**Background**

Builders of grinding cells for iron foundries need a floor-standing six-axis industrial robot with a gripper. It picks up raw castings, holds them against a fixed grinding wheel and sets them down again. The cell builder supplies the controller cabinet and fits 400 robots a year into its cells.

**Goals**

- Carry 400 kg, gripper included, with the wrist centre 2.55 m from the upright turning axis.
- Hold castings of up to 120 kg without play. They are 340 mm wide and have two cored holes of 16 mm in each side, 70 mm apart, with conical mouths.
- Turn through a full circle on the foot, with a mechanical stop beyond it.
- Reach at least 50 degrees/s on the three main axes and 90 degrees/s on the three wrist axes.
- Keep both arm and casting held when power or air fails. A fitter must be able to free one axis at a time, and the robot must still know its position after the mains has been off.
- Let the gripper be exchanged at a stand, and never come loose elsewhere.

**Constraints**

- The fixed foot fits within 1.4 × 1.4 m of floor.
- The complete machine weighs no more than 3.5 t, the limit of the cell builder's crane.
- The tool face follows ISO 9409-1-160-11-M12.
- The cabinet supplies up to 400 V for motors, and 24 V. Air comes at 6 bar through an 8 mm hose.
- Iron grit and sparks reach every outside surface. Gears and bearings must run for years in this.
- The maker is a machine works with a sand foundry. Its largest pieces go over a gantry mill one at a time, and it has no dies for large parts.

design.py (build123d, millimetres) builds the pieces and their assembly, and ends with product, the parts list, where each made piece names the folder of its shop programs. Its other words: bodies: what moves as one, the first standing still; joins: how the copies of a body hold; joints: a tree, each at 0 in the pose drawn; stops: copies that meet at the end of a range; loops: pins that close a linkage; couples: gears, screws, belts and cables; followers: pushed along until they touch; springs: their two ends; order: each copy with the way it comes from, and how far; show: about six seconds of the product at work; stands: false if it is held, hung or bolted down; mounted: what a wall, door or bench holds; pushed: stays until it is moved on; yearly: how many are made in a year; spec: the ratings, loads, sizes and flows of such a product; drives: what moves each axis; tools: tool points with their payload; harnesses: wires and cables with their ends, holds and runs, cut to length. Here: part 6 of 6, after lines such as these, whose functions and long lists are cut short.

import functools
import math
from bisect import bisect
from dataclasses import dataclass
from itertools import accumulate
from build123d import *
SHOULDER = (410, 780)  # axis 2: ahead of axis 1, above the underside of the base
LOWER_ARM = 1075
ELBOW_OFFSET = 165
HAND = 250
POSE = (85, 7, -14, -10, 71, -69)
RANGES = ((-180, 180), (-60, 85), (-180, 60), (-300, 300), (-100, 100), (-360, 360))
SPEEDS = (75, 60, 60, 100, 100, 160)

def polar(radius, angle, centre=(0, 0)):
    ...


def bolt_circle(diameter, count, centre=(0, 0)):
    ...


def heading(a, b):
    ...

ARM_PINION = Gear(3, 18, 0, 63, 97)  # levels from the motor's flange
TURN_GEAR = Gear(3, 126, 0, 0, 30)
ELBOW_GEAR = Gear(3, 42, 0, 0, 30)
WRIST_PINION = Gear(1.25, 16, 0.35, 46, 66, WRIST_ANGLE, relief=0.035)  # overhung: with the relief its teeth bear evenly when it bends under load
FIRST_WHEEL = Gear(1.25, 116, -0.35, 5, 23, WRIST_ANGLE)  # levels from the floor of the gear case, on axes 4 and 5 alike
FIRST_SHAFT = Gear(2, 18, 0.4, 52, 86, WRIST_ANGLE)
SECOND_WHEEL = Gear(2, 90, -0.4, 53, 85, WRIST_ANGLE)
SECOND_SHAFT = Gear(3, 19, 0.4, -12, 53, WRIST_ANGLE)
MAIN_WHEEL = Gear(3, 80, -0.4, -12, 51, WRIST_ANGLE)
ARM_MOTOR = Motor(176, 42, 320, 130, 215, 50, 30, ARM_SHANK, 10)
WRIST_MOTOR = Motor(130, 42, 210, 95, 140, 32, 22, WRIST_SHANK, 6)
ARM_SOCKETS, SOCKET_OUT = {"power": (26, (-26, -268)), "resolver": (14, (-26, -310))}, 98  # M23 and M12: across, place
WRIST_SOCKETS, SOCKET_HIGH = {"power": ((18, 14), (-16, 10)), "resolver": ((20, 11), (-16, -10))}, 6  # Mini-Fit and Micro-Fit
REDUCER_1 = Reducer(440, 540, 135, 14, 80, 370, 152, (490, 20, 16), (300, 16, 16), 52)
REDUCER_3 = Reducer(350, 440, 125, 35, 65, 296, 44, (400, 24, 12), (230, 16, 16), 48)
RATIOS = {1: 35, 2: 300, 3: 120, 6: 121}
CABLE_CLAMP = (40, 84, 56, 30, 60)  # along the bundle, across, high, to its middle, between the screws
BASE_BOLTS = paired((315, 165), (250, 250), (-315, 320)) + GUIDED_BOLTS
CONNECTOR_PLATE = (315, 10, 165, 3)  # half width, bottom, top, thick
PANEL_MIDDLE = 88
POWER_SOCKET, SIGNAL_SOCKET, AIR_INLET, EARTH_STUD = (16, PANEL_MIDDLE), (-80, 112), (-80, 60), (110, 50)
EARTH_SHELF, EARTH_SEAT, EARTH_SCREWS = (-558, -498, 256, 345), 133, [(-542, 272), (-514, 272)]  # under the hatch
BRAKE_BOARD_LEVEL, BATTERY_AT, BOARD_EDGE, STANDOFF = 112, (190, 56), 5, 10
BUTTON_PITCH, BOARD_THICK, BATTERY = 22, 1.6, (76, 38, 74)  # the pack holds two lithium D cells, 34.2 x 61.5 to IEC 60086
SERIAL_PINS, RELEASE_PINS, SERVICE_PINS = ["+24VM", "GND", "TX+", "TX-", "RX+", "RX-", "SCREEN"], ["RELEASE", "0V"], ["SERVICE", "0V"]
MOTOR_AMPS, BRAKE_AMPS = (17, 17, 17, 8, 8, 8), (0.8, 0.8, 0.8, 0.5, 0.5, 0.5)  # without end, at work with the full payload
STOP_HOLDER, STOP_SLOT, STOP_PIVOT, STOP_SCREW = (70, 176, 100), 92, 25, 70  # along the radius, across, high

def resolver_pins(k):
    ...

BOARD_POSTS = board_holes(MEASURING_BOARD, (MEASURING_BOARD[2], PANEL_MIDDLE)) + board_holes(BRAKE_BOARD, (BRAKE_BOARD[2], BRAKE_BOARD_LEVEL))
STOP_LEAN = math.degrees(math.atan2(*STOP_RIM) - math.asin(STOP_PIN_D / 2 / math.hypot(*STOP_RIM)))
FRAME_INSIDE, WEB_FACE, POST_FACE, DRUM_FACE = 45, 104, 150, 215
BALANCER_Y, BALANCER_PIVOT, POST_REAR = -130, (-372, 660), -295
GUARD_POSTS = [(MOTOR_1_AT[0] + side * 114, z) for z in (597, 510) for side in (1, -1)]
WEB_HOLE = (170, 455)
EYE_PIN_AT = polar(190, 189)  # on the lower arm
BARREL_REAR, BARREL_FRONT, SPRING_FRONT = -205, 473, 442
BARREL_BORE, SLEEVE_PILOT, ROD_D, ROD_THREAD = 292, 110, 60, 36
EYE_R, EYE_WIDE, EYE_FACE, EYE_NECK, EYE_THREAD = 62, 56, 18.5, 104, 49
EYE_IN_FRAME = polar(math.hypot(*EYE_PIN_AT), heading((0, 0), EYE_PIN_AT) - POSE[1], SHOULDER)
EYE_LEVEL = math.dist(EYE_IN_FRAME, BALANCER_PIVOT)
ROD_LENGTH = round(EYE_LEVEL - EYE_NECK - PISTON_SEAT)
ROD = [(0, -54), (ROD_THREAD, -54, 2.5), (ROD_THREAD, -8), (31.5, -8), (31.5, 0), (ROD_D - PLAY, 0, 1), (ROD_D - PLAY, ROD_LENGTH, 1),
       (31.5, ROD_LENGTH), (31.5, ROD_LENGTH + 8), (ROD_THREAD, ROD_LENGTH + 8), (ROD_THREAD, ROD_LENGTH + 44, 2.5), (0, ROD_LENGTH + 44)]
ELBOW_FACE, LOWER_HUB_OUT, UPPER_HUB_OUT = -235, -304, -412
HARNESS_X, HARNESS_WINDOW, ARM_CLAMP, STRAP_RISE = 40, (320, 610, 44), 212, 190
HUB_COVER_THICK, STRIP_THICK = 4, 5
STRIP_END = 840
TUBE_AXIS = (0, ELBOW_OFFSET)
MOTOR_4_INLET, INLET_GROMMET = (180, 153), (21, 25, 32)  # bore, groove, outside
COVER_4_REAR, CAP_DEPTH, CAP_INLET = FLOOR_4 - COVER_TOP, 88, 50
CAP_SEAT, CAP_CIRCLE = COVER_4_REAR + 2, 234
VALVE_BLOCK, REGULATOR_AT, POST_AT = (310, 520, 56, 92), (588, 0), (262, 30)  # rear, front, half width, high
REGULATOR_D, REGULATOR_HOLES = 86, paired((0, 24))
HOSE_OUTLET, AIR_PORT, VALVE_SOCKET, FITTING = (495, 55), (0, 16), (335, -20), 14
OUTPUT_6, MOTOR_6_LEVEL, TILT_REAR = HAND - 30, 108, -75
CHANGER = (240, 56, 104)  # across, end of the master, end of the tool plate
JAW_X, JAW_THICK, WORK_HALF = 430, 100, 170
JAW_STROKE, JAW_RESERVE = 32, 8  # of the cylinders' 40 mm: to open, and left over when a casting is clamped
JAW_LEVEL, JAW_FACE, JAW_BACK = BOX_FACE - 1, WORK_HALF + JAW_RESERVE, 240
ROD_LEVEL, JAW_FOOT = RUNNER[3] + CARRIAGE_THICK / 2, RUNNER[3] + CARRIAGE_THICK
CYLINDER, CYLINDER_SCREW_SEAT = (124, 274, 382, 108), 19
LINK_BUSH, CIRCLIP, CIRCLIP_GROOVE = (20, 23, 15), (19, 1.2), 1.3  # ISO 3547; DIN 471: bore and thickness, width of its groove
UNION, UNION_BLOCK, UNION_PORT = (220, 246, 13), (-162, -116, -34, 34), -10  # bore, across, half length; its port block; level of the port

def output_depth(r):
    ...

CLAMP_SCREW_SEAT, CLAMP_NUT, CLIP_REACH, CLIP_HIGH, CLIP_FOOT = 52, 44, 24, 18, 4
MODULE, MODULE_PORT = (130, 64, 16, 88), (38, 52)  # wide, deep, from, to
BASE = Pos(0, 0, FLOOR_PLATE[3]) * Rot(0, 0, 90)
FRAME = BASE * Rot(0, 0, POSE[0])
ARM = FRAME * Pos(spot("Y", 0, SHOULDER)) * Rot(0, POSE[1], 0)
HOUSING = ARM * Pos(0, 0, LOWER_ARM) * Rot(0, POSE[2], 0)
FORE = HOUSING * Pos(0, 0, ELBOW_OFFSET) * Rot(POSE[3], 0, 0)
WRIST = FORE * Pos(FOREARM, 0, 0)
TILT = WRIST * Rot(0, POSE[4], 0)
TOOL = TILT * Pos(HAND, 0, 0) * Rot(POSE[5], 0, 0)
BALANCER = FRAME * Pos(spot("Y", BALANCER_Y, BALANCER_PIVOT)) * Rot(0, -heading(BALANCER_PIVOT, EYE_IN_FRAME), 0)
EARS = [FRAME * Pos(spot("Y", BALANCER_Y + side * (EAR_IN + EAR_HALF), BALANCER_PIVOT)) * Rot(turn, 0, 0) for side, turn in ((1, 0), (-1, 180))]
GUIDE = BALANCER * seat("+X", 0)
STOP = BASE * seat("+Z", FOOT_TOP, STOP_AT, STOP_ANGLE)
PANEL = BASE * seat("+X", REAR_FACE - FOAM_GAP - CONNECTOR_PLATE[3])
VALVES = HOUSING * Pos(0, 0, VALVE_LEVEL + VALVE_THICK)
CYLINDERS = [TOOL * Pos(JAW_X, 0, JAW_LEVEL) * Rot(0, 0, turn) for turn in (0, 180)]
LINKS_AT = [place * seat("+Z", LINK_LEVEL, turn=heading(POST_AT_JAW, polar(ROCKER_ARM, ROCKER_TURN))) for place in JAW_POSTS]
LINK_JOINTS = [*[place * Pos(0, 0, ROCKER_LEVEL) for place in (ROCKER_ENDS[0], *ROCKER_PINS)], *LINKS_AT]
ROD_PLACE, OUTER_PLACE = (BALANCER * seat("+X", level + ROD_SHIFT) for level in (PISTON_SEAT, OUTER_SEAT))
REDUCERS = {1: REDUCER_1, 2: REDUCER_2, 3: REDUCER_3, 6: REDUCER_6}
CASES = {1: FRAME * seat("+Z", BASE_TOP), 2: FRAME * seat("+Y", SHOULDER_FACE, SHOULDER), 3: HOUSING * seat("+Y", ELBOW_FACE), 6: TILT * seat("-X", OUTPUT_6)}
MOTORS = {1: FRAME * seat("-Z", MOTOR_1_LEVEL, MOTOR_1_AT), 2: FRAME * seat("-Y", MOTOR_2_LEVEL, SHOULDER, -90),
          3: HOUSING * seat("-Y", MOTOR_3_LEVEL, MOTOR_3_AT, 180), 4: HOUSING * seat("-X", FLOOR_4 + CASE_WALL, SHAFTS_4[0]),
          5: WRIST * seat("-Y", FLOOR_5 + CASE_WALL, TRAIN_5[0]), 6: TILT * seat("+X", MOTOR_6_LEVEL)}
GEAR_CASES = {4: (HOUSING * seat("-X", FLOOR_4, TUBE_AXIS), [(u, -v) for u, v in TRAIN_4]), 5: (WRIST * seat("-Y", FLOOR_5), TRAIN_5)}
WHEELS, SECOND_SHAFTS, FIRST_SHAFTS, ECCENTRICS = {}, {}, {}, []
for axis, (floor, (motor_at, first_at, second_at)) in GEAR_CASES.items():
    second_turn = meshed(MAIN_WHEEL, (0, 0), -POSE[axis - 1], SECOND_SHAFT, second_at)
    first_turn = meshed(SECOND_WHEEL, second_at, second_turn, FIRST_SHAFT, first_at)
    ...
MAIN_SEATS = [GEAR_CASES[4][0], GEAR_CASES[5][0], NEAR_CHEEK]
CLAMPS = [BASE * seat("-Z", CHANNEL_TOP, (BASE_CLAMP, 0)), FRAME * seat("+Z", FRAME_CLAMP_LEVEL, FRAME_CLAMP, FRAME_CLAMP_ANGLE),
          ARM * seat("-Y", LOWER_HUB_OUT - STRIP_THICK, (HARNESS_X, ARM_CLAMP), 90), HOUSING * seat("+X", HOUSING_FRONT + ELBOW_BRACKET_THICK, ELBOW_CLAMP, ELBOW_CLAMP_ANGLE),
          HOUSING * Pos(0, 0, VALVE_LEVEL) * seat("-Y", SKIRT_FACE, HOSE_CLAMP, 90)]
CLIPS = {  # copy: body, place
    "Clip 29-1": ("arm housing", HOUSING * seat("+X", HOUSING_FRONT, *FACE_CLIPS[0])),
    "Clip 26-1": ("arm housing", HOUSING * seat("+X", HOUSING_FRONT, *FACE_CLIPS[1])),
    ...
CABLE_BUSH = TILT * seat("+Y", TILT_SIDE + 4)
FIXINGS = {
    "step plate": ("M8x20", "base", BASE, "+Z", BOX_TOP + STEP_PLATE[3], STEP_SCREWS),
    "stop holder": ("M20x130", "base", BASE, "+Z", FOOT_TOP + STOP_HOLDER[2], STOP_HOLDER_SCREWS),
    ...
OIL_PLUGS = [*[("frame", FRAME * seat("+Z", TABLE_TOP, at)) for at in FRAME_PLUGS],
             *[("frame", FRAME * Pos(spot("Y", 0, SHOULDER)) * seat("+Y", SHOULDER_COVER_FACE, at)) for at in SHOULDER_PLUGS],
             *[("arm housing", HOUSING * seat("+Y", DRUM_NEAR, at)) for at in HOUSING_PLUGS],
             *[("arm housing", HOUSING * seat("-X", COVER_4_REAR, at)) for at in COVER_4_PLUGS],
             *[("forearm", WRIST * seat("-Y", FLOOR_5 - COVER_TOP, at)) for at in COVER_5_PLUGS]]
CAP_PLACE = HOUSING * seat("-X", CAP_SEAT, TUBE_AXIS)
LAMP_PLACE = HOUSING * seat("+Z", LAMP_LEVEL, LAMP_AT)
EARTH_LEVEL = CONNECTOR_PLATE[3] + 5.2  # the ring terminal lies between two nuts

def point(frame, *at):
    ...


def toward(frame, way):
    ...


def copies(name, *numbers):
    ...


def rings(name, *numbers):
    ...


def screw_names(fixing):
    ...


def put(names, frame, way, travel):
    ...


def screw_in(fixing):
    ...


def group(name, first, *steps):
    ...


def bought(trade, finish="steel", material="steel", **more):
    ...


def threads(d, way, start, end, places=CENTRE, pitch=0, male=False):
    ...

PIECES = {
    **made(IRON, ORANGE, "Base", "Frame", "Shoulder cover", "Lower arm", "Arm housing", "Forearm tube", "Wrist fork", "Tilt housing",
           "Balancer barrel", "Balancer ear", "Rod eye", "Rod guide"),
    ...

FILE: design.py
for k, r in REDUCERS.items():
    trade = f"cycloidal reducer {r.flange} mm, {RATIOS[k]}:1"
    PIECES |= {f"Reducer {k} {part}": bought(trade) for part in ("case", "disc", "crank", "bearing", "input")}
    PIECES[f"Reducer {k} seal"] = bought(trade, "black rubber", "rubber FKM")
    PIECES[f"Reducer {k} carrier"] = bought(trade, threads=threads(r.output_screws[2], "Z", 0, output_depth(r), bolt_circle(*r.output_screws[:2])))
for size, m in (("Arm", ARM_MOTOR), ("Wrist", WRIST_MOTOR)):
    PIECES[f"{size} rotor"]["threads"] = threads(m.screw, "Z", m.shank[2], m.thread_end)
PIECES["Guard post"]["threads"] = threads(10, "Z", -4, -18, male=True)
PIECES["Frame"]["threads"] = threads(10, "Y", WEB_FACE, WEB_FACE - 22, GUARD_POSTS)
PIECES["Balancer rod"]["threads"] = threads(ROD_THREAD, "Z", -8, -54, male=True) + threads(ROD_THREAD, "Z", ROD_LENGTH + 8, ROD[-1][1], male=True)
PIECES["Rod eye"]["threads"] = threads(ROD_THREAD, "X", -EYE_NECK, EYE_THREAD - EYE_NECK)


def case_parts(k):
    return [f"Reducer {k} case-1", f"Reducer {k} seal-1", *copies(f"Reducer {k} bearing", 1, 2)]


def carrier_parts(k):
    return [f"Reducer {k} carrier-1", *copies(f"Reducer {k} disc", 1, 2), *copies(f"Reducer {k} crank", 1, 2, 3)]


def motor_part(k, part):
    return "Elbow motor-1" if (k, part) == (3, "motor") else f"Arm {part}-{k}" if k < 4 else f"Wrist {part}-{k - 3}"


def motor_parts(k):
    return [motor_part(k, part) for part in ("motor", "stator", "brake", "resolver")]


PINIONS = {1: "Arm pinion-1", 2: "Reducer 2 input-1", 3: "Arm pinion-2", 4: "Wrist pinion-1", 5: "Wrist pinion-2", 6: "Reducer 6 input-1"}
MOTOR_BODY = {1: "frame", 2: "frame", 3: "arm housing", 4: "arm housing", 5: "forearm", 6: "tilt housing"}
LINKS = ["base", "frame", "lower arm", "arm housing", "forearm", "tilt housing", "flange"]
CHANGER_PARTS = ["Changer master-1", "Changer plate-1", "Air module-1", "Signal module-1"]
BODIES = {
    "base": ["Floor plate-1", "Base-1", *carrier_parts(1)],
    "frame": ["Frame-1", "Shoulder cover-1", "Motor guard-1", "Stop block-1", *copies("Guard post", 1, 2, 3, 4), *copies("Balancer ear", 1, 2),
              *copies("Ear bearing outer", 1, 2), *copies("Ear seal", 1, 2), *copies("Grease nipple", 2, 3),
              *copies("Arm damper", 1, 2), *copies("Damper block", 1, 2), "Sleeve bearing outer-1", "Main seal-4", "Large cable clamp-1"],
    "lower arm": ["Lower arm-1", "Eye pin-1", "Pin sleeve-1", "Eye bearing inner-1", "Lower hub cover-1", "Upper hub cover-1", "Elbow grommet-1",
                  "Harness strip-1", "Cable guard-1", *copies("Guard screw", 1, 2), *copies("Guard bush", 1, 2), "Cable clamp-1",
                  *carrier_parts(2), *carrier_parts(3)],
    "arm housing": ["Arm housing-1", "Motor lid-1", "Rear gear cover-1", "Cable cap-1", "Elbow bracket-1", "Signal lamp-1", "Valve plate-1", "Valve block-1",
                    "Regulator-1", "Hose post-1", "Cable clamp-2", *copies("Arm damper", 3, 4), *copies("Damper block", 3, 4), "Cap grommet-1", "Inlet grommet-1",
                    "Cable anchor-1", "Lid gasket-1", "Cap gasket-1", *copies("Cover dowel", 1, 2), *copies("Socket plug", 1, 2, 3, 4),
                    "Short post-1", "Hose clamp-1", *copies("Key hole plug", 1, 2, 3, 4), *copies("Eccentric", 1, 2),
                    "Front bearing outer-1", "Main bearing outer-1", "Front seal-1", "Rear seal-1", "Main seal-1", "Sleeve seal-1", "Cone nipple-1", "Socket plug-16",
                    *copies("First bearing outer", 1, 2, 5), *copies("Second bearing outer", 1, 2)],
    "forearm": ["Forearm tube-1", "Wheel hub-1", "Main wheel-1", "Cable sleeve-1", "Front bearing inner-1", "Main bearing inner-1", "Wrist fork-1", "Wrist gear cover-1",
                "Wrist cover-1", *copies("Damper", 1, 2), *copies("Main bearing outer", 2, 3), *copies("Main seal", 2, 3),
                *copies("First bearing outer", 3, 4), *copies("Second bearing outer", 3, 4), "Shim-1", "Wrist dowel-1", "Wrist gasket-1",
                *copies("Cover dowel", 3, 4), *copies("Socket plug", *range(5, 13)), *copies("Eccentric", 3, 4), *copies("Wheel dowel", 1, 2, 3),
                *copies("Wall plug", 1, 2), "Seal carrier-1", "Trunnion seal-1", "Cone nipple-2", "Socket plug-17"],
    "tilt housing": ["Tilt housing-1", "Wheel hub-2", "Main wheel-2", "Sealing cap-1", "Trunnion-1", "Cable bush-1", "Tilt cap-1", *copies("Main bearing inner", 2, 3),
                     *copies("Shim", 2, 3), "Tilt gasket-1", "Union stay-1", "Rotary union-1", *copies("Wheel dowel", 4, 5, 6), *copies("Socket plug", 13, 14)],

    "flange": ["Tool flange-1", "Tool dowel-1", *carrier_parts(6), *CHANGER_PARTS, "Riser block-1", "Box top-1", "Box bottom-1", *copies("Box side", 1, 2), "Face plate-1",
               "Back sheet-1", *copies("Lifting eye", 1, 2), *copies("Jaw cylinder", 1, 2), *copies("Jaw rail", 1, 2, 3, 4), "Rocker pivot-1", "Circlip-1",
               "Workpiece-1"],
    "balancer": ["Balancer barrel-1", "Balancer plate-1", "Balancer cap-1", "Rod guide-1", *copies("Bush", 1, 2), "Rod wiper-1", "Outer spring-1", "Inner spring-1",
                 *copies("Ear bearing inner", 1, 2), "Cone nipple-3", "Socket plug-18"],
    "balancer rod": ["Balancer rod-1", "Piston-1", "Piston nut-1", "Rod eye-1", "Eye bearing outer-1", "Grease nipple-1"],
    "stop pin": ["Stop pin-1"],
    "centre gear": ["Reducer 1 input-1", "Centre gear-1", "Key-3", "Sleeve bearing inner-1"],
    "elbow gear": ["Reducer 3 input-1", "Elbow gear-1", "Key-4", "First bearing inner-5"],
    **{f"rotor {k}": [motor_part(k, "rotor"), pinion] for k, pinion in PINIONS.items()},
    **{f"{stage.lower()} shaft {n + 3}": [f"{stage} shaft-{n}", f"{stage} wheel-{n}", f"{key}-{n}", *copies(f"{stage} bearing inner", 2 * n - 1, 2 * n)]
       for stage, key in (("First", "Small key"), ("Second", "Key")) for n in (1, 2)},
    **{f"jaw {n}": [f"Jaw slide-{n}", f"Jaw carriage-{n}", f"Jaw-{n}", *copies("Jaw pin", 2 * n - 1, 2 * n), *copies("Jaw runner", 2 * n - 1, 2 * n),
                    f"Jaw post-{n}", f"Circlip-{n + 3}"] for n in (1, 2)},
    "rocker": ["Rocker-1", "Link bush-1", *copies("Rocker pin", 1, 2), *copies("Circlip", 2, 3)],
    **{f"link {n}": [f"Jaw link-{n}", *copies("Link bush", n + 1, n + 3)] for n in (1, 2)},
}
for k, body in MOTOR_BODY.items():
    BODIES[body] += [*motor_parts(k), motor_part(k, "motor ring"), *([*case_parts(k), f"Reducer {k} ring-1"] if k in REDUCERS else [])]
for name, fixing in FIXINGS.items():
    BODIES[fixing[1]] += screw_names(name)
for copy, (body, place) in [*CLIPS.items(), *((f"Oil plug-{n}", plug) for n, plug in enumerate(OIL_PLUGS, 1))]:
    BODIES[body].append(copy)

STANDOFFS = copies("Standoff", *range(1, len(BOARD_POSTS) + 1))
CLINCHED = [*STANDOFFS, *copies("Clinch nut", 1, 2, 3, 4)]
PRESSED = {  # wheels and large inner rings go on hot
    "Base-1": ["Cable tube-1"], "Cable tube-1": ["Tube grommet-1"], "Connector plate-1": [*CLINCHED, "Earth stud-1"], "Frame-1": ["Main seal-4"],
    "Tool flange-1": ["Tool dowel-1"], "Jaw-1": copies("Jaw pin", 1, 2), "Jaw-2": copies("Jaw pin", 3, 4),
    "Reducer 1 input-1": ["Centre gear-1", "Sleeve bearing inner-1"], "Reducer 3 input-1": ["Elbow gear-1", "First bearing inner-5"],
    **{f"Balancer ear-{n}": [f"Ear bearing outer-{n}", f"Ear seal-{n}"] for n in (1, 2)}, "Balancer barrel-1": copies("Ear bearing inner", 1, 2),
    **{f"Jaw carriage-{n}": [f"Jaw post-{n}"] for n in (1, 2)}, **{f"Jaw link-{n}": copies("Link bush", n + 1, n + 3) for n in (1, 2)},
    "Rocker-1": ["Link bush-1", *copies("Rocker pin", 1, 2)], "Seal carrier-1": ["Trunnion seal-1"],
    "Rod guide-1": [*copies("Bush", 1, 2), "Rod wiper-1"], "Rod eye-1": ["Eye bearing outer-1"],
    "Eye pin-1": ["Eye bearing inner-1"], "Lower arm-1": ["Pin sleeve-1"], "Cable guard-1": copies("Guard bush", 1, 2),
    "Cable cap-1": ["Cap grommet-1"],
    "Arm housing-1": ["Front bearing outer-1", "Main bearing outer-1", "Front seal-1", "Main seal-1", *copies("First bearing outer", 1, 5), "Rear seal-1",
                      *copies("Cover dowel", 1, 2)],
    "Rear gear cover-1": ["Sleeve seal-1", "First bearing outer-2"],
    "Forearm tube-1": ["Front bearing inner-1", "Wrist dowel-1"], "Main wheel-1": ["Cable sleeve-1"],
    **{f"Wheel hub-{n}": [f"Main bearing inner-{n}", f"Main wheel-{n}", *copies("Wheel dowel", 3 * n - 2, 3 * n - 1, 3 * n)] for n in (1, 2)},
    "Wrist fork-1": [*copies("Main bearing outer", 2, 3), *copies("Main seal", 2, 3), "First bearing outer-3", *copies("Cover dowel", 3, 4)],
    "Wrist gear cover-1": ["First bearing outer-4"], **{f"Eccentric-{n}": [f"Second bearing outer-{n}"] for n in (1, 2, 3, 4)},
    "Main wheel-2": ["Sealing cap-1"], "Trunnion-1": ["Main bearing inner-3", "Cable bush-1"],
    **{motor_part(k, "rotor"): [pinion] for k, pinion in PINIONS.items()},
    **{f"{stage} shaft-{n}": [f"{stage} wheel-{n}", *copies(f"{stage} bearing inner", 2 * n - 1, 2 * n)] for stage in ("First", "Second") for n in (1, 2)},
}
JOINS = [[a, b, "press"] for a, others in PRESSED.items() for b in others]
JOINS += [["Hatch gasket-1", "Base-1", "glue"]]  # the foam is self-adhesive
JOINS += [["Face plate-1", plate, "weld"] for plate in ("Box top-1", "Box bottom-1", "Box side-1", "Box side-2")]  # MAG fillets
JOINS += [[end, side, "weld"] for end in ("Box top-1", "Box bottom-1") for side in copies("Box side", 1, 2)]


def hinge(name, on, moves, frame, way="+Z", **more):
    return {"name": name, "type": "hinge", "on": on, "moves": moves, "at": point(frame, 0, 0, 0), "axis": toward(frame, way), **more}


def balancer_at(angle):
    """How far the barrel has swung and the rod has come out when axis 2 stands at that angle."""
    eye = polar(math.hypot(*EYE_PIN_AT), heading((0, 0), EYE_PIN_AT) - angle, SHOULDER)
    return heading(BALANCER_PIVOT, EYE_IN_FRAME) - heading(BALANCER_PIVOT, eye), math.dist(eye, BALANCER_PIVOT) - EYE_LEVEL


SWINGS, STROKES = zip(*map(balancer_at, range(RANGES[1][0], RANGES[1][1] + 1)))
AXES = [(FRAME, "+Z"), (ARM, "+Y"), (HOUSING, "+Y"), (FORE, "+X"), (TILT, "+Y"), (TOOL, "+X")]
JOINTS = [
    *[hinge(f"axis {k + 1}", LINKS[k], LINKS[k + 1], *AXES[k], range=[end - POSE[k] for end in RANGES[k]]) for k in range(6)],
    hinge("balancer swing", "frame", "balancer", BALANCER, "+Y", range=[round(min(SWINGS) - 0.2, 1), round(max(SWINGS) + 0.2, 1)]),
    hinge("balancer stroke", "balancer", "balancer rod", BALANCER * Pos(BARREL_FRONT, 0, 0), "+X", type="slide",
          range=[round(min(STROKES) - 0.2, 1), round(max(STROKES) + 0.2, 1)]),
    hinge("stop pin", "base", "stop pin", STOP * Pos(0, 0, STOP_PIVOT), "+X", range=[0, round(2 * STOP_LEAN, 2)]),
    hinge("centre gear", "frame", "centre gear", CASES[1] * Pos(0, 0, REDUCER_1.high)),
    hinge("elbow gear", "arm housing", "elbow gear", CASES[3] * Pos(0, 0, REDUCER_3.high)),
    *[hinge(f"rotor {k}", body, f"rotor {k}", MOTORS[k]) for k, body in MOTOR_BODY.items()],
    *[hinge(f"{stage} shaft {k}", MOTOR_BODY[k], f"{stage} shaft {k}", places[k]) for stage, places in (("first", FIRST_SHAFTS), ("second", SECOND_SHAFTS)) for k in (4, 5)],
    *[hinge(f"jaw {n}", "flange", f"jaw {n}", place * Pos(0, CYLINDER[1], ROD_LEVEL), "+Y", type="slide", range=[0, JAW_STROKE])
      for n, place in enumerate(CYLINDERS, 1)],
    hinge("rocker", "flange", "rocker", LINK_JOINTS[0], range=[-1, 36]),
    *[hinge(f"link {n}", "rocker", f"link {n}", LINK_JOINTS[n], range=[-1, 37]) for n in (1, 2)],
]


def couple(follows, drive, ratio, *between, **more):
    return {"follows": follows, "drive": drive, "ratio": ratio, "between": list(between), **more}


COUPLES = [
    couple("centre gear", "axis 1", -RATIOS[1], "Reducer 1 input-1", "Reducer 1 carrier-1", unit=True),
    couple("rotor 1", "centre gear", TURN_GEAR.teeth / ARM_PINION.teeth, "Arm pinion-1", "Centre gear-1"),
    couple("rotor 2", "axis 2", -RATIOS[2], "Reducer 2 input-1", "Reducer 2 carrier-1", unit=True),
    couple("elbow gear", "axis 3", -RATIOS[3], "Reducer 3 input-1", "Reducer 3 carrier-1", unit=True),
    couple("rotor 3", "elbow gear", ELBOW_GEAR.teeth / ARM_PINION.teeth, "Arm pinion-2", "Elbow gear-1"),
    couple("rotor 6", "axis 6", RATIOS[6], "Reducer 6 input-1", "Reducer 6 carrier-1", unit=True),
]
for n, k in enumerate(GEAR_CASES, 1):
    COUPLES += [couple(f"second shaft {k}", f"axis {k}", MAIN_WHEEL.teeth / SECOND_SHAFT.teeth, f"Second shaft-{n}", f"Main wheel-{n}"),
                couple(f"first shaft {k}", f"second shaft {k}", -SECOND_WHEEL.teeth / FIRST_SHAFT.teeth, f"First shaft-{n}", f"Second wheel-{n}"),
                couple(f"rotor {k}", f"first shaft {k}", -FIRST_WHEEL.teeth / WRIST_PINION.teeth, f"Wrist pinion-{n}", f"First wheel-{n}")]

# Rated and peak N m at the joint: motors of 48 (119 peak) and 21 (50) N m, 86% through a reducer, 94% through a spur train.
# The ratios are 245, 300, 280, 153, 153 and 121. The gearing sets the peaks, and on axis 6 the rating too.
# The balancer adds up to 13000 N m to axis 2.
TORQUES = ((10100, 19000), (12300, 28000), (11500, 24000), (2980, 4500), (2980, 4500), (1400, 2500))
DRIVES = [{"joint": f"axis {k}", "by": [motor_part(k, "motor"), motor_part(k, "rotor")], "rated": rated, "peak": peak, "speed": speed, "brake": True}
          for k, ((rated, peak), speed) in enumerate(zip(TORQUES, SPEEDS), 1)]
DRIVES += [{"joint": f"jaw {n}", "by": [f"Jaw cylinder-{n}", f"Jaw slide-{n}"], "rated": 2700, "peak": 3000, "speed": 100} for n in (1, 2)]  # 80 mm at 6 bar


# ---------------------------------------------------------------- order of assembly
def motor_group(k):
    return group(f"motor {k}", [*motor_parts(k), motor_part(k, "rotor")], put(motor_part(k, "motor ring"), MOTORS[k], "+Z", 50),
                 *fit(PINIONS[k], f"pinion {k}"))


def fit_motor(k, travel=130):
    return [motor_group(k), put(f"@motor {k}", MOTORS[k], "-Z", travel), screw_in(f"motor {k}")]


def reducer_group(k, gear=None, key=None, *more):
    wheel = [put(key, CASES[k], "+X", 30), put(gear, CASES[k], "+Z", 90)] if gear else []
    return group(f"reducer {k}", case_parts(k) + carrier_parts(k) + [f"Reducer {k} input-1"] * bool(gear),
                 put(f"Reducer {k} ring-1", CASES[k], "+Z", 160), *wheel, *more)


def fit_plugs(first):
    return put(copies("Oil plug", first, first + 1), OIL_PLUGS[first][1], "+Z", 30)


def fit_dampers(first, *kinds):
    return [step for kind in kinds for n in (first, first + 1) for step in fit(f"{kind}-{n}", f"{kind.lower()} {n}", 40)]


def fit_main_bearing(n):
    return [put(names, MAIN_SEATS[n - 1], "+Z", 110) for names in (f"Main seal-{n}", rings("Main bearing", n), f"Shim-{n}")]


def fit_gears(k, case):
    n, floor, steps = k - 3, GEAR_CASES[k][0], []
    for stage, key, place, side in (("First", "Small key", FIRST_SHAFTS[k], "-Z"), ("Second", "Key", SECOND_SHAFTS[k], "+Z")):
        steps += [group(f"{stage} shaft {k}", f"{stage} shaft-{n}", put(f"{key}-{n}", place, "+X", 30), put(f"{stage} wheel-{n}", place, side, 60)),
                  put(f"@{stage} shaft {k}", floor, "+Z", 130)]
    inner, outer = ([put(rings(f"{stage} bearing", m), floor, "+Z", 90) for stage in ("First", "Second")] for m in (2 * n - 1, 2 * n))
    sealed = put("Cable sleeve-1" if k == 4 else "Sealing cap-1", floor, "+Z", 60)
    return [put(copies("Socket plug", *range(4 * n - 3, 4 * n + 1)), floor, "+Z", 90), *fit(f"Eccentric-{2 * n - 1}", f"eccentric {2 * n - 1}", 90), *inner,
            group(f"wheel {k}", f"Wheel hub-{n}", put(copies("Wheel dowel", 3 * n - 2, 3 * n - 1, 3 * n), floor, "+Z", 100), put(f"Main wheel-{n}", floor, "+Z", 60)),
            *fit(f"@wheel {k}", f"wheel {k}", 130), sealed, *steps, *outer, put(copies("Cover dowel", 2 * n - 1, 2 * n), floor, "+Z", 30),
            group(f"cover {k}", f"{case} cover-1", *fit(f"Eccentric-{2 * n}", f"eccentric {2 * n}")), *fit(f"@cover {k}", f"cover {k}", 90), fit_plugs(2 * k - 1)]


def fit(name, fixing, travel=60):
    """A piece that goes on from the side of its screws' heads, and those screws."""
    return [put(name, *FIXINGS[fixing][2:4], travel), screw_in(fixing)]


def fit_clips(*which):
    return [step for clip in which for step in fit(f"Clip {clip}", f"Clip {clip}")]


def path(name, frame, *moves):
    return {"put": [name], "path": [[round(v * Vector(move).length, 3) for v in toward(frame, move)] for move in moves]}


# Of each separable roller bearing, the inner ring goes on its shaft beforehand; here both rings go in together
ORDER = [
    {"put": ["Floor plate-1"]},
    put(copies("Anchor bolt", *range(1, 9)), BASE, "+Z", 60),
    put(copies("Locating sleeve", 1, 2), BASE, "+Z", 30),
    group("foot", "Frame-1", put("Main seal-4", FRAME, "-Z", 200),
          reducer_group(1, "Centre gear-1", "Key-3", put(rings("Sleeve bearing", 1), FRAME, "+Z", 40), put(["Carrier ring-1", "Drain ring-1"], FRAME, "-Z", 20)),
          *fit("@reducer 1", "case 1", 180),
          group("base", "Base-1", put("Cable tube-1", BASE, "+Z", 100), put("Socket plug-15", BASE, "+X", 60), *fit("Stop holder-1", "stop holder"),
                put("Stop pin-1", STOP * Rot(-STOP_LEAN, 0, 0), "+Z", 110), screw_in("stop pin"), put("Base cable clamp-1", BASE, "-Z", 90), screw_in("clamp 1")),
          *fit("@base", "carrier 1", 300), path("Tube grommet-1", FRAME, (0, 0, 12), (0, -80, 0), (0, 0, 100))),
    put("@foot", BASE, "+Z", 60),
    *[path(f"{name}-{n}", BASE, (0, 0, 110), (2 * x, 2 * y, 0)) for name in ("Base washer", "Base bolt") for n, (x, y) in enumerate(BASE_BOLTS, 1)],
    *fit("Stop block-1", "stop block"), screw_in("stop wing 1"), screw_in("stop wing 2"), *fit("Zero plate-1", "zero plate"),
    *fit_motor(1), fit_plugs(1), *fit_dampers(1, "Damper block", "Arm damper"), *fit("Large cable clamp-1", "clamp 2"),
    reducer_group(2), put("@reducer 2", FRAME, "+Y", 220), *fit("Shoulder cover-1", "case 2"), *fit_motor(2), fit_plugs(3),
    *fit("Lower arm-1", "carrier 2"), put("Pin sleeve-1", ARM, "-Y", 280),
    # A press closes the barrel on the springs, and jack screws stand in place of the cap until the eye pin is in
    group("balancer", "Balancer barrel-1",
          group("rod guide", "Rod guide-1", put("Bush-1", BALANCER, "-X", 80), put("Bush-2", BALANCER, "+X", 80),
                put(["Rod wiper-1", "Cone nipple-3"], BALANCER, "+X", 20), put("Socket plug-18", GUIDE, "+X", 50)),
          *fit("@rod guide", "rod guide", 230),
          put(["Outer spring-1", "Inner spring-1"], BALANCER, "-X", 680),
          group("rod", "Balancer rod-1", put("Piston-1", BALANCER, "-X", 90), put("Piston nut-1", BALANCER, "-X", 40)), put("@rod", BALANCER, "-X", 780),
          *fit("Balancer plate-1", "balancer plate"), *fit("Balancer cap-1", "balancer cap"),
          put("Rod eye-1", BALANCER, "+X", 60), put(rings("Eye bearing", 1), BALANCER, "+Y", 60), put("Grease nipple-1", BALANCER, "+Z", 20),
          *[step for n, ear in enumerate(EARS, 1)
            for step in (group(f"ear {n}", f"Balancer ear-{n}", put(rings("Ear bearing", n), ear, "-Y", 60), put(f"Ear seal-{n}", ear, "-Y", 30),
                               put(f"Grease nipple-{n + 1}", ear, "-X", 20)), put(f"@ear {n}", ear, "+Y", 90))]),
    *fit("@balancer", "ears", 620), put("Eye pin-1", ARM, "-Y", 280), *fit("Lower hub cover-1", "lower hub cover"),
    group("upper arm", "Arm housing-1", *fit_main_bearing(1), put("Cone nipple-1", HOUSING, "-Y", 40), put("Socket plug-16", HOUSING, "-Z", 30),
          put("Rear seal-1", HOUSING, "+X", 100), put(rings("Front bearing", 1), HOUSING, "+X", 80), put("Front seal-1", HOUSING, "+X", 40),
          put("Forearm tube-1", HOUSING, "+X", 440),
          motor_group(4), path("@motor 4", HOUSING, (104, 0, 0), (0, 200, 0)),
          *[path(screw, HOUSING, (240, 0, 0), (0, 200, 0)) for screw in screw_names("motor 4")],
          put(copies("Key hole plug", 1, 2, 3, 4), HOUSING, "+X", 40), *fit_gears(4, "Rear gear"),
          put("Sleeve seal-1", HOUSING, "-X", 30), *fit("Cable anchor-1", "cable anchor"),
          put(rings("First bearing", 5), HOUSING, "-Y", 190), reducer_group(3, "Elbow gear-1", "Key-4"), *fit("@reducer 3", "case 3", 150),
          *fit_dampers(3, "Damper block", "Arm damper"), *fit_motor(3), fit_plugs(5), *fit("Elbow bracket-1", "elbow bracket")),
    put("@upper arm", ARM, "+Y", 100), screw_in("carrier 3"),
    group("wrist", "Wrist fork-1", put(copies("Wall plug", 1, 2), WRIST, "-X", 240), *fit_dampers(1, "Damper"),
          put(copies("Socket plug", 9, 10, 11, 12), WRIST, "+Y", 40),
          *fit_main_bearing(2), *fit_main_bearing(3), *fit_motor(5, 350),
          group("tilt housing", "Tilt housing-1", *fit_motor(6, 250), reducer_group(6), put("@reducer 6", TILT, "+X", 60),
                *fit("Union stay-1", "case 6"), *fit("Tool flange-1", "tool flange"), put("Socket plug-13", TILT, "+Z", 30), put("Socket plug-14", TILT, "-Z", 30)),
          put("@tilt housing", WRIST, "+X", 400), *fit("Trunnion-1", "trunnion", 80), *fit_gears(5, "Wrist gear"),
          group("seal carrier", "Seal carrier-1", put("Trunnion seal-1", WRIST, "+Y", 30)), *fit("@seal carrier", "seal carrier"),
          put("Cone nipple-2", WRIST, "-Z", 30), put("Socket plug-17", WRIST, "+X", 30), put("Cable bush-1", WRIST, "+Y", 80), *fit_clips("14-1")),
    put("Wrist dowel-1", FORE, "+X", 30), put("@wrist", FORE, "+X", 60), *[put(screw, FORE, "-X", 70) for screw in screw_names("wrist")],
    path("Harness strip-1", ARM, (0, -12, 0), (0, 0, -270), (0, -120, 0)), *fit("Cable clamp-1", "clamp 3"), *fit("Cable clamp-2", "clamp 4"),
    *fit_clips("29-1", "26-1", "26-2", "26-3"), put("Signal lamp-1", HOUSING, "+Z", 30), put("Inlet grommet-1", HOUSING, "+X", 60),
    group("elbow cover", "Upper hub cover-1", put("Elbow grommet-1", ARM, "-Y", 20)), *fit("@elbow cover", "upper hub cover"),
    group("valves", "Valve plate-1", put(["Valve block-1", "Regulator-1", "Hose post-1", "Short post-1"], HOUSING, "+Z", 50), screw_in("valves"), screw_in("hose post"),
          *fit_clips("10-1", "6-1", "6-2"), *fit("Hose clamp-1", "clamp 5")),
    *fit("@valves", "valve plate"),
    group("connector plate", "Connector plate-1", put(CLINCHED, PANEL, "+Z", 20), put(["Earth stud-1", *copies("Button cap", *range(1, 7))], PANEL, "-Z", 20),
          put("Earth nut-1", PANEL, "+Z", 20), put("Earth nut-2", PANEL, "+Z", 20),
          put(["Power socket-1", "Signal socket-1", "Air inlet-1"], PANEL, "-Z", 30), put(["Socket nut-1", "Inlet nut-1", "Battery-1"], PANEL, "+Z", 30),
          screw_in("power socket"), screw_in("battery"), *fit(["Measuring board-1", "Brake board-1"], "boards")),
    put("Panel gasket-1", BASE, "-X", 200), put(copies("Panel spacer", *range(1, 9)), BASE, "-X", 200), *fit("@connector plate", "connector plate", 260),
    *fit(copies("Earth washer", 1, 2), "earth"), put("Hatch gasket-1", BASE, "+Z", 20), *fit("Step plate-1", "step plate"),
    group("cable guard", "Cable guard-1", put(copies("Guard bush", 1, 2), ARM, "-Y", 20)), put("@cable guard", ARM, "-Y", 80),
    put(copies("Guard screw", 1, 2), ARM, "-Y", 30),
    put("Lid gasket-1", HOUSING, "+Y", 60), *fit("Motor lid-1", "motor lid"), put("Wrist gasket-1", WRIST, "+Y", 60), *fit("Wrist cover-1", "wrist cover"),
    put("Cap gasket-1", CAP_PLACE, "+Z", 60), *fit("Cable cap-1", "cable cap"), put("Cap grommet-1", CAP_PLACE, "+Y", 30),
    *[path(name, TILT, (-38, 0, 0), (0, 0, 220)) for name in ("Tilt gasket-1", "Tilt cap-1")], screw_in("tilt cap"),
    put(copies("Guard post", 1, 2, 3, 4), FRAME, "+Y", 40), *fit("Motor guard-1", "motor guard"), put("Tool dowel-1", TOOL, "+X", 30),
    *fit([*CHANGER_PARTS, "Rotary union-1"], "tool changer"), screw_in("rotary union"), put("Riser block-1", TOOL, "+X", 40),
    group("gripper", "Face plate-1", put(copies("Box side", 1, 2), TOOL, "-Z", 40), put(["Box top-1", "Box bottom-1"], TOOL, "-Z", 330),
          put(copies("Lifting eye", 1, 2), TOOL, "+Z", 30),
          *[step for n, place in enumerate(CYLINDERS, 1) for step in (
              *fit(copies("Jaw rail", 2 * n - 1, 2 * n), f"rails {n}"), put(copies("Jaw runner", 2 * n - 1, 2 * n), place, "+Y", 200),
              *fit([f"Jaw cylinder-{n}", f"Jaw slide-{n}"], f"cylinder {n}"),
              group(f"jaw {n}", f"Jaw-{n}", put(copies("Jaw pin", 2 * n - 1, 2 * n), place, "-Y", 40), *fit(f"Jaw carriage-{n}", f"jaw {n}"),
                    put(f"Jaw post-{n}", place, "-Z", 50)),
              *fit(f"@jaw {n}", f"runners {n}", 110), screw_in(f"jaw rod {n}"))]),
    *fit("@gripper", "gripper"), *fit("Rocker pivot-1", "rocker pivot"),
    {**put("Workpiece-1", TOOL, "+Z", 330),
     "aside": {copy: [round(JAW_STROKE * v, 3) for v in toward(place, "+Y")] for n, place in enumerate(CYLINDERS, 1) for copy in BODIES[f"jaw {n}"]}},
    # With the jaws shut on a casting, their posts stand where the linkage drops on
    group("rocker", "Rocker-1", put(["Link bush-1", *copies("Rocker pin", 1, 2)], TOOL, "+Z", 40),
          *[step for n in (1, 2) for step in (group(f"link {n}", f"Jaw link-{n}", put(copies("Link bush", n + 1, n + 3), TOOL, "+Z", 30)), put(f"@link {n}", TOOL, "+Z", 40))],
          put(copies("Circlip", 2, 3), TOOL, "+Z", 20)),
    put("@rocker", TOOL, "-Z", 300), put(copies("Circlip", 1, 4, 5), TOOL, "-Z", 300), *fit("Back sheet-1", "back sheet"),
]

# ---------------------------------------------------------------- wiring
# Drives, contactors and the two-channel stop circuit stand in the controller's cabinet. A stop takes away 400 V and RELEASE, each by two
# monitored contactors in series; no other supply reaches the brakes in operation, and their springs close them.
# 400 V 3~, power socket 1-24: one drive for each motor, each with its earth. Axes 4-6 take 8 A (4x1.3). Axes 1-3 (4x4) take 17 A at work
# with the full payload; their rated 22 A flow only on one axis at a time, or for seconds.
# PE comes in on the socket's own earth contact, which makes first and breaks last, and goes to a screw of its own on the bare earth seat of the base.
# From the second screw a strap bonds the connector plate. The screens of the motor cables go with their earth cores at both ends.
# RELEASE, 24 V, 3.9 A, power socket 25-26: brake board, fuse 6.3 A; to each brake through the break contact of its button and a fuse of 1.25 A.
# SERVICE, 24 V, power socket 31-32, live only by the cabinet's service key: fuse 2 A; a button that is held puts its own brake on it.
# LAMP, 24 V, 0.05 A, power socket 28-29: the motors-on lamp, by 2x0.25.
# +24VM, 0.15 A, signal socket 1-7 with RS-422: measuring board, fuse 0.5 A; each resolver and thermistor by four pairs.
# Both ends of the thermistor chain have a fuse and a suppressor diode; a filter and clamp diodes stand before the processor.
# SCREEN: the last core of each signal cable is its screen's drain wire; the measuring board's posts take them all to the earthed connector plate.
# BAT, 7.2 V from the battery: with the cabinet off, the measuring board pulses the resolvers from it and goes on counting turns.
# +24VV, 0.5 A, signal socket 8-12 with CAN: the valve terminal, which also reports its pressure switch and the position of each jaw.
# Air, 6 bar: inlet, regulator, valves, then three hoses to the rotary union: jaws shut, jaws open and rod locks free. The locks are freed for both
# strokes, and set when their valve drops. The tool changer gets its release air only from its stand, so that no fault of the robot can free it.
# Its signal module is spare with this gripper.
# Axis 1 twists the 325 mm that lie along it by 550 degrees a metre, so the jackets begin only on the frame. Below it lie loose fine-stranded cores
# (good for 1100 and more) and thin screened pairs (570), inside the earthed base and tube. The smooth air hose spreads its twist over the whole run.
PHASES = {"U": "black", "V": "brown", "W": "grey", "PE": "green-yellow"}
COLOURS = ("white", "brown", "green", "yellow", "grey", "pink", "blue", "red", "black")  # DIN 47100
CAP_PLUGS = CAP_SEAT - CAP_INLET, ELBOW_OFFSET - 45  # where the two harnesses meet


def end(copy, by, frame, at, out, row=None, **more):
    return {**({"on": copy} if copy else {}), "by": by, "at": point(frame, *at), "out": toward(frame, out), **({"row": toward(frame, row)} if row else {}), **more}


def hold(copy, frame, *at):
    return {"by": copy, "at": point(frame, *at), "along": toward(frame, "+X")}


def clip(which):
    return hold(f"Clip {which}", CLIPS[f"Clip {which}"][1], 0, -CLIP_REACH, CLIP_HIGH)


def lead(frame, *points):
    return [point(frame, *at) for at in points]


def motor_ends(*axes):
    ends = {}
    for k in axes:
        for kind, large, small in (("power", "M23 6", "Mini-Fit 2x3"), ("resolver", "M12 12", "Micro-Fit 2x5")):
            where = (large, MOTORS[k], (SOCKET_OUT, *ARM_SOCKETS[kind][1]), "+X") if k < 4 else \
                    (small, MOTORS[k], (*WRIST_SOCKETS[kind][1], -WRIST_MOTOR.length - SOCKET_HIGH), "-Z", "+X")
            ends[f"{kind}{k}"] = end(motor_part(k, "motor"), *where, **({"exit": toward(MOTORS[k], "+Z")} if k in (2, 3) else {}))
    return ends


def cap_plugs(out, mates):
    return {name: end(None, by, HOUSING, (CAP_PLUGS[0], y, CAP_PLUGS[1]), out, "+X", body="arm housing", mates=f"{mates}.{name}")
            for name, by, y in (("power56", "Mega-Fit 2x4", 0), ("brake56", "Micro-Fit 2x2", 14), ("resolver56", "Micro-Fit 2x9", -14))}


def power_nets(k):
    return [phase if phase == "PE" else f"{phase}{k}" for phase in PHASES] + [f"BRAKE{k}", "0V"]


def cable(kind, a, pins_a, b, pins_b, nets, amps, colours=COLOURS):
    """A cable whose cores go to the listed pins, or to those from a first pin on."""
    pins_a, pins_b = (range(pins, 99) if isinstance(pins, int) else pins for pins in (pins_a, pins_b))
    return {"kind": kind, "from": a, "to": b,
            "cores": [[net, str(p), str(q), colour, 0 if net == "PE" else amps] for net, p, q, colour in zip(nets, pins_a, pins_b, colours)]}


def motor_lines(k):
    """Each cable, the size of its loose cores through axis 1, and those of them that go as screened pairs."""
    name, second = (k, 0) if k < 5 else (56, k - 5)
    brake = (f"power{k}", 5) if k < 5 else ("brake56", 1 + 2 * second)
    size, core, across = (4, "4 mm2", 11.9) if k < 4 else (1.3, "AWG16", 8.1)  # over a thick PUR jacket
    power = cable(f"4x{size} PTFE screened robot cable", "mains", 4 * k - 3, f"power{name}", 1 + 4 * second, power_nets(k), MOTOR_AMPS[k - 1], PHASES.values())
    return [({**power, "d": across}, f"{core} PTFE flex 600 V"),
            (cable("2x0.5 robot cable", "brakes", (k, k + 6), *brake, power_nets(k)[4:], BRAKE_AMPS[k - 1]), "0.5 mm2 flex"),
            (cable("9x0.14 screened robot cable", "axes123" if k < 4 else "axes456", 1 + 9 * ((k - 1) % 3), f"resolver{name}", 1 + 9 * second, resolver_pins(k), 0.05),
             "0.14 mm2 flex", (0, 1, 8), (2, 3), (4, 5))]


def through_axis_1(lines):
    """Each cable ends on the frame, and goes on to the base as single wires and as screened pairs with a common drain."""
    wires, cables, pins = [], [], iter(range(1, 999))
    for line, size, *pairs in lines:
        cores = [(net, p, str(next(pins)), q, colour, amps) for net, p, q, colour, amps in line["cores"]]
        cables.append({**line, "from": "jackets", "cores": [[net, pin, q, colour, amps] for net, p, pin, q, colour, amps in cores]})
        cables += [{"kind": f"{len(pair)}x0.08 screened robot cable", "from": line["from"], "to": "jackets", "cores": [[*cores[n][:3], *cores[n][4:]] for n in pair]}
                   for pair in pairs]
        wires += [[net, f"{line['from']}.{p}", f"jackets.{pin}", f"{size} {colour}", amps]
                  for n, (net, p, pin, q, colour, amps) in enumerate(cores) if not any(n in pair for pair in pairs)]
    return wires, cables


def hoses(a, b, sizes=(8,)):
    return [{"kind": "PU hose", "d": d, "from": a, "to": b} for d in sizes]


def jaw_lines(a, b):
    return [*hoses(a, b, (8, 8, 4)), {"kind": "4x0.25 robot cable", "d": 4.5, "from": a, "to": b, "amps": 0.05}]


def orange(*via):
    return {"via": list(via), "cover": "orange braid"}


def tied(*via):
    return {"via": list(via), "cover": "ties"}


WEB_WAY = lead(FRAME, (215, -185, 410), (265, -130, 425), (210, -40, 450), (WEB_HOLE[0], FRAME_INSIDE, WEB_HOLE[1]), (WEB_HOLE[0], WEB_FACE, WEB_HOLE[1]))
LOOSE_CORES, ARM_CABLES = through_axis_1([
    *[line for k in range(1, 7) for line in motor_lines(k)],
    (cable("2x0.25 robot cable", "mains", 28, "lamp", 1, ("LAMP", "LAMP0V"), 0.05), "0.25 mm2 flex"),
    (cable("5x0.25 screened robot cable", "signals", 8, "valves", 1, ("+24VV", "0VV", "CANH", "CANL", "SCREEN"), 0.5), "0.25 mm2 flex", (2, 3, 4))])
HARNESSES = [
    {"name": "Robot", "after": "@valves",
     "ends": {"mains": end("Power socket-1", "ferrule", PANEL, (*POWER_SOCKET, 14), "+Z", "+X",
                           pins={str(k + 1): point(PANEL, POWER_SOCKET[0] + 8 * (k // 4) - 28, PANEL_MIDDLE + 8 * (k % 4) - 12, 14) for k in range(32)}),  # crimp contacts
              "jackets": {"by": "strip", "body": "frame", "at": point(CLAMPS[1], -40, 0, CABLE_CLAMP[3]), "along": toward(CLAMPS[1], "+X")},
              "signals": end("Signal socket-1", "M23 12", PANEL, (*SIGNAL_SOCKET, 14), "+Z"),
              "air": end("Air inlet-1", "fitting", PANEL, (*AIR_INLET, 16), "+Z"),
              "serial": {"board": "Measuring board-1", "ref": "J1"},
              "axes123": {"board": "Measuring board-1", "ref": "J3", "keyed": "by the length of its branch"},
              "axes456": {"board": "Measuring board-1", "ref": "J4", "keyed": "by the length of its branch"},
              "release": {"board": "Brake board-1", "ref": "J1"}, "brakes": {"board": "Brake board-1", "ref": "J2"},
              "service": {"board": "Brake board-1", "ref": "J3"},
              **motor_ends(1, 2, 3, 4), **cap_plugs("-Z", "Wrist"),
              "lamp": end("Signal lamp-1", "lead", LAMP_PLACE, (15, 0, 14), "+X"),
              "valves": end("Valve block-1", "M12 5", VALVES, (*VALVE_SOCKET, VALVE_BLOCK[3] + FITTING), "+Z"),
              "regulator": end("Regulator-1", "fitting", VALVES, (REGULATOR_AT[0], -REGULATOR_D / 2, AIR_PORT[1]), "-Y")},
     "holds": {**{name: hold(copy, place, 0, 0, CABLE_CLAMP[3]) for name, copy, place in
                  zip(("base", "frame", "arm", "elbow"), ["Base cable clamp-1", "Large cable clamp-1", *copies("Cable clamp", 1, 2)], CLAMPS)},
               **{name: {"tie": "Harness strip-1", "at": point(ARM, HARNESS_X, LOWER_HUB_OUT - STRIP_THICK - 18, z), "along": toward(ARM, "+Z")}
                  for name, z in (("strap", ARM_CLAMP + STRAP_RISE), ("top strap", STRIP_END - 20))},
               "crown": clip("29-1"), "side": clip("26-1"), "front": clip("26-2"), "rear": clip("26-3"), "plate": clip("10-1"), "post": clip("6-1"),
               "short post": clip("6-2"),
               "web": {"at": point(FRAME, WEB_HOLE[0], WEB_FACE + 25, WEB_HOLE[1]), "along": toward(FRAME, "+Y")},
               "box": {"at": point(HOUSING, 190, *MOTOR_4_INLET), "along": toward(HOUSING, "-X")},
               "cap": {"by": "Cap grommet-1", "after": "Cap grommet-1", "at": point(HOUSING, CAP_PLUGS[0], 0, 57), "along": toward(HOUSING, "+Z")}},
     "runs": [tied("mains", 276, "base"), tied("signals", 245, "base"), ["air", 285, "base"], tied("axes123", 375, "base"), tied("axes456", 325, "base"),
              tied("brakes", 335, "base"), ["signals", 160, "serial"], ["mains", 150, "release"], ["mains", 150, "service"],
              ["base", 840, *lead(BASE, (-150, 0, 32), (-30, 0, 65), (0, 0, 180)), *lead(FRAME, (0, 0, 300), (40, -40, 390)), "jackets", 40, "frame"],
              orange("frame", 485, *WEB_WAY, "web"),
              orange("web", 335, *lead(FRAME, (200, 235, 490), (255, 245, 570)), "power1"),
              orange("web", 365, *lead(FRAME, (190, 230, 490), (235, 240, 610)), "resolver1"),
              orange("web", 580, *lead(FRAME, (230, 235, 460), (360, 250, 530), (384, 320, 630)), "power2"),
              orange("web", 620, *lead(FRAME, (230, 230, 470), (360, 240, 530), (384, 320, 615)), "resolver2"),
              ["frame", 875, *lead(FRAME, (260, -290, 420), (370, -380, 560), (430, -360, 780)), "arm"], tied("arm", 192, "strap", 420, "top strap"),
              ["top strap", 1020, *lead(ARM, (20, -325, 970), (0, -420, LOWER_ARM - 20)), *lead(HOUSING, (150, -540, 30), (310, -390, 100)), "elbow"],
              orange("elbow", 230, *lead(HOUSING, (308, -90, 295)), "crown"),
              orange("crown", 420, *lead(HOUSING, (330, 120, 290), (350, 175, 200), (256, *MOTOR_4_INLET)), "box"),
              ["box", 115, "power4"], ["box", 120, "resolver4"],
              orange("crown", 340, *lead(HOUSING, (298, 110, 280), (298, 157, 185)), "side", 410, *lead(HOUSING, (295, 70, -30), (260, 35, -130)), "front", 230, "rear"),
              orange("rear", 460, *lead(HOUSING, (-170, 50, -215), (-190, 90, -110)), "power3"),
              orange("rear", 510, *lead(HOUSING, (-170, 50, -215), (-195, 100, -110)), "resolver3"),
              {"via": ["rear", 485, *lead(HOUSING, (-220, 30, -190), (-325, 10, -70)), "cap"], "cover": "braid"},
              ["cap", 49, "power56"], ["cap", 59, "brake56"], ["cap", 59, "resolver56"],
              {"via": ["elbow", 740, *lead(HOUSING, (300, -120, 300), (220, -100, 345), (-60, -100, 355), (-135, -30, 385)), "plate"], "cover": "braid"},
              ["plate", 250, *lead(HOUSING, (-130, 25, 385)), "lamp"], ["plate", 140, "short post", 245, "post", 115, "valves"],
              ["elbow", 415, *lead(HOUSING, (370, -125, 280), (520, -140, 350)), "regulator"]],
     "wires": LOOSE_CORES,
     "cables": [*ARM_CABLES,
                cable("2x0.75 cable", "mains", 25, "release", (1, 3), RELEASE_PINS, sum(BRAKE_AMPS)),
                cable("2x0.5 cable", "mains", 31, "service", 1, SERVICE_PINS, max(BRAKE_AMPS)),
                cable("7x0.14 screened cable", "signals", 1, "serial", 1, SERIAL_PINS, 0.15),
                *hoses("air", "regulator")]},
    {"name": "Protective earth", "after": "Earth washer-1",
     "ends": {"earth contact": end("Power socket-1", "ferrule", PANEL, (POWER_SOCKET[0] + 48, PANEL_MIDDLE, 14), "+Z", "+X"),
              "base": end("Base-1", "ring M8", BASE, (*EARTH_SCREWS[1], EARTH_SEAT), "-Y", "+Z")},
     "runs": [["earth contact", 280, "base"]], "wires": [["PE", "earth contact.1", "base.1", "6 mm2 green-yellow"]]},
    {"name": "Earth strap", "after": "Earth washer-1",
     "ends": {"plate": end("Earth nut-1", "ring M6", PANEL, (*EARTH_STUD, EARTH_LEVEL), "-X", "+Z"),
              "base": end("Base-1", "ring M8", BASE, (*EARTH_SCREWS[0], EARTH_SEAT), "-Y", "+Z")},
     "runs": [["plate", 260, "base"]], "wires": [["PE", "plate.1", "base.1", "4 mm2 green-yellow"]]},

    {"name": "Wrist", "after": "@wrist",
     "ends": {**cap_plugs("+Z", "Robot"), **motor_ends(5, 6)},
     "holds": {"fork": clip("14-1"), "bush": hold("Cable bush-1", CABLE_BUSH * Rot(0, -90, 0), 6, 0, 0),
               "sleeve": {"tie": "Cable anchor-1", "at": point(HOUSING, COVER_4_REAR + 15, *TUBE_AXIS), "along": toward(HOUSING, "+X")},
               "tilt": {"at": point(TILT, TILT_REAR - 10, 76, 0), "along": toward(TILT, "-X")}},
     "runs": [["power56", 85, "sleeve"], ["brake56", 90, "sleeve"], ["resolver56", 90, "sleeve"],
              {"via": ["sleeve", 1275, *lead(FORE, (0, 0, 0), (500, 0, 0)), *lead(WRIST, (-410, 25, 0), (-365, 95, 0), (-290, 165, 0)), "fork"], "cover": "braid"},
              ["fork", 180, "power5"], ["fork", 240, "resolver5"],
              {"via": ["fork", 245, *lead(WRIST, (-60, 198, 0), (0, 150, 0)), "bush", 110, *lead(TILT, (-10, 88, 0), (-50, 78, 0)), "tilt"], "cover": "braid"},
              ["tilt", 155, *lead(TILT, (-150, 35, 8)), "power6"], ["tilt", 155, *lead(TILT, (-148, 35, -8)), "resolver6"]],
     "wires": [[net, f"{plug}.{n + len(sizes) * (k - 5)}", f"power{k}.{before + n}", size, 0 if net == "PE" else amps[k - 1]] for k in (5, 6)
               for plug, before, sizes, amps in (("power56", 0, [f"AWG16 flex 600 V {colour}" for colour in PHASES.values()], MOTOR_AMPS),
                                                 ("brake56", 4, ["AWG22 flex red", "AWG22 flex blue"], BRAKE_AMPS))
               for n, (net, size) in enumerate(zip(power_nets(k)[before:], sizes), 1)],
     "cables": [{**cable("9x0.08 screened robot cable", "resolver56", 1 + 9 * (k - 5), f"resolver{k}", 1, resolver_pins(k), 0.05), "d": 4} for k in (5, 6)]},
    {"name": "Battery", "after": "Measuring board-1",
     "ends": {"pack": end("Battery-1", "lead", PANEL, (*BATTERY_AT, CONNECTOR_PLATE[3] + BATTERY[2]), "+Z"), "board": {"board": "Measuring board-1", "ref": "J2"}},
     "runs": [{"via": ["pack", 435, *lead(PANEL, (60, 140, 110), (-90, 145, 80)), "board"], "cover": "twisted"}],
     "wires": [["BAT", "pack.1", "board.1", "AWG24 red", 0.01], ["GND", "pack.2", "board.2", "AWG24 black", 0.01]]},
    {"name": "Valve supply", "after": "Regulator-1",
     "ends": {"regulator": end("Regulator-1", "fitting", VALVES, (REGULATOR_AT[0] - REGULATOR_D / 2, *AIR_PORT), "-X"),
              "valves": end("Valve block-1", "fitting", VALVES, (VALVE_BLOCK[1] + FITTING, *AIR_PORT), "+X")},
     "runs": [["regulator", 11, "valves"]], "cables": hoses("regulator", "valves")},
    {"name": "Tool hose",
     "ends": {"valves": end("Valve block-1", "fitting", VALVES, (HOSE_OUTLET[0], 4 - VALVE_BLOCK[2] - FITTING, HOSE_OUTLET[1]), "-Y"),
              "union": end("Rotary union-1", "fitting", TILT, (HAND + UNION_PORT, UNION_BLOCK[0] - FITTING, 0), "-Y")},
     "holds": {"skirt": hold("Hose clamp-1", CLAMPS[4], 0, 0, CABLE_CLAMP[3])},
     "runs": [{"via": ["valves", 120, "skirt", 1740, *lead(HOUSING, (550, -250, 230), (640, -420, 60), (735, -410, -170), (900, -268, -310)),
                       *lead(TILT, (350, -150, -240), (300, -270, -100)), "union"], "cover": "sleeve"}],  # slack for all the range of axis 4
     "cables": jaw_lines("valves", "union")},
    *[{"name": f"Jaw hose {n}",
       "ends": {"changer": end("Air module-1", "fitting", TOOL, (MODULE_PORT[1], side * MODULE_PORT[0], CHANGER[0] / 2 + MODULE[1] + FITTING), "+Z"),
                "cylinder": end(f"Jaw cylinder-{n}", "fitting", TOOL, (JAW_X - CYLINDER[0] / 2, side * sum(CYLINDER[1:3]) / 2, JAW_LEVEL + CYLINDER[3] - 12), "-X")},
       "runs": [{"via": ["changer", 515, *lead(TOOL, (90, side * 120, 255), (200, side * 290, 240)), "cylinder"], "cover": "sleeve"}],
       "cables": jaw_lines("changer", "cylinder")} for n, side in ((1, 1), (2, -1))],
]

product = {
    "name": "Six-axis industrial robot, 400 kg at 2.55 m, with a gripper for grinding castings",
    "yearly": 400,
    "pieces": PIECES,
    "bodies": BODIES,
    "joins": JOINS,
    "joints": JOINTS,
    # The controller ends the six axes' ranges; the stop pin and the dampers of axes 2, 3 and 5 lie just beyond them.
    "stops": [*[{"joint": f"jaw {n}", "at": end, "between": pair} for n in (1, 2)
                for end, pair in ((0, [f"Jaw pin-{2 * n}", "Workpiece-1"]), (JAW_STROKE, [f"Jaw slide-{n}", f"Jaw cylinder-{n}"]))],
              *[{"joint": "stop pin", "at": end, "between": ["Stop pin-1", "Stop holder-1"]} for end in (0, round(2 * STOP_LEAN, 2))]],
    "followers": [{"joint": "stop pin", "between": ["Stop pin-1", "Stop block-1"], "pushed": True}],
    "loops": [{"between": ["balancer rod", "lower arm"], "at": point(BALANCER, EYE_LEVEL, 0, 0), "axis": toward(ARM, "+Y")},
              *[{"between": [f"link {n}", f"jaw {n}"], "at": point(place, 0, 0, LINK_BUSH[2] / 2), "axis": toward(place, "+Z")} for n, place in enumerate(LINKS_AT, 1)]],
    "couples": COUPLES,
    "springs": [{"copy": name, "from": ["balancer", point(BALANCER, SPRING_FRONT, 0, 0)], "to": ["balancer rod", point(place, 0, 0, 0)]}
                for name, place in (("Outer spring-1", OUTER_PLACE), ("Inner spring-1", ROD_PLACE))],
    "drives": DRIVES,
    "tools": [{"on": "Tool flange-1", "at": point(TOOL, 0, 0, 0), "payload_kg": 400}],  # gripper and casting are part of these 400 kg
    "harnesses": HARNESSES,
    "order": ORDER,
    "show": [
        {"move": {"axis 1": 8, "axis 2": 8, "axis 3": -6, "axis 5": -10, "axis 6": 20}, "seconds": 0.9},
        {"move": {"axis 1": -8, "axis 2": 10, "axis 3": -2, "axis 4": 20, "axis 6": -20}, "seconds": 0.9},
        {"move": {"axis 1": -20, "axis 2": -15, "axis 3": -10, "axis 4": 60, "axis 5": -102, "axis 6": 110}, "seconds": 1.4},
        {"move": {"axis 1": -85, "axis 2": 25, "axis 3": -28, "axis 4": 10, "axis 5": 20, "axis 6": 69}, "seconds": 1.5},
        {"move": {"jaw 1": JAW_STROKE}, "seconds": 0.4},
        {"move": {"jaw 1": 0}, "seconds": 0.4},
        {"move": {f"axis {k}": 0 for k in range(1, 7)}, "seconds": 1.5},
    ],
    "stands": False,
    "mounted": ["Floor plate-1", *copies("Anchor bolt", *range(1, 9))],
    "spec": {"grams": 3030000, "volts": 400, "mates": [["Tool flange-1", "PCD 160"]],
             "loads": [{"on": "Tool flange-1", "newtons": 3920, "way": [0, 0, -1], "at": point(TOOL, 0, 0, 0)}]},
}
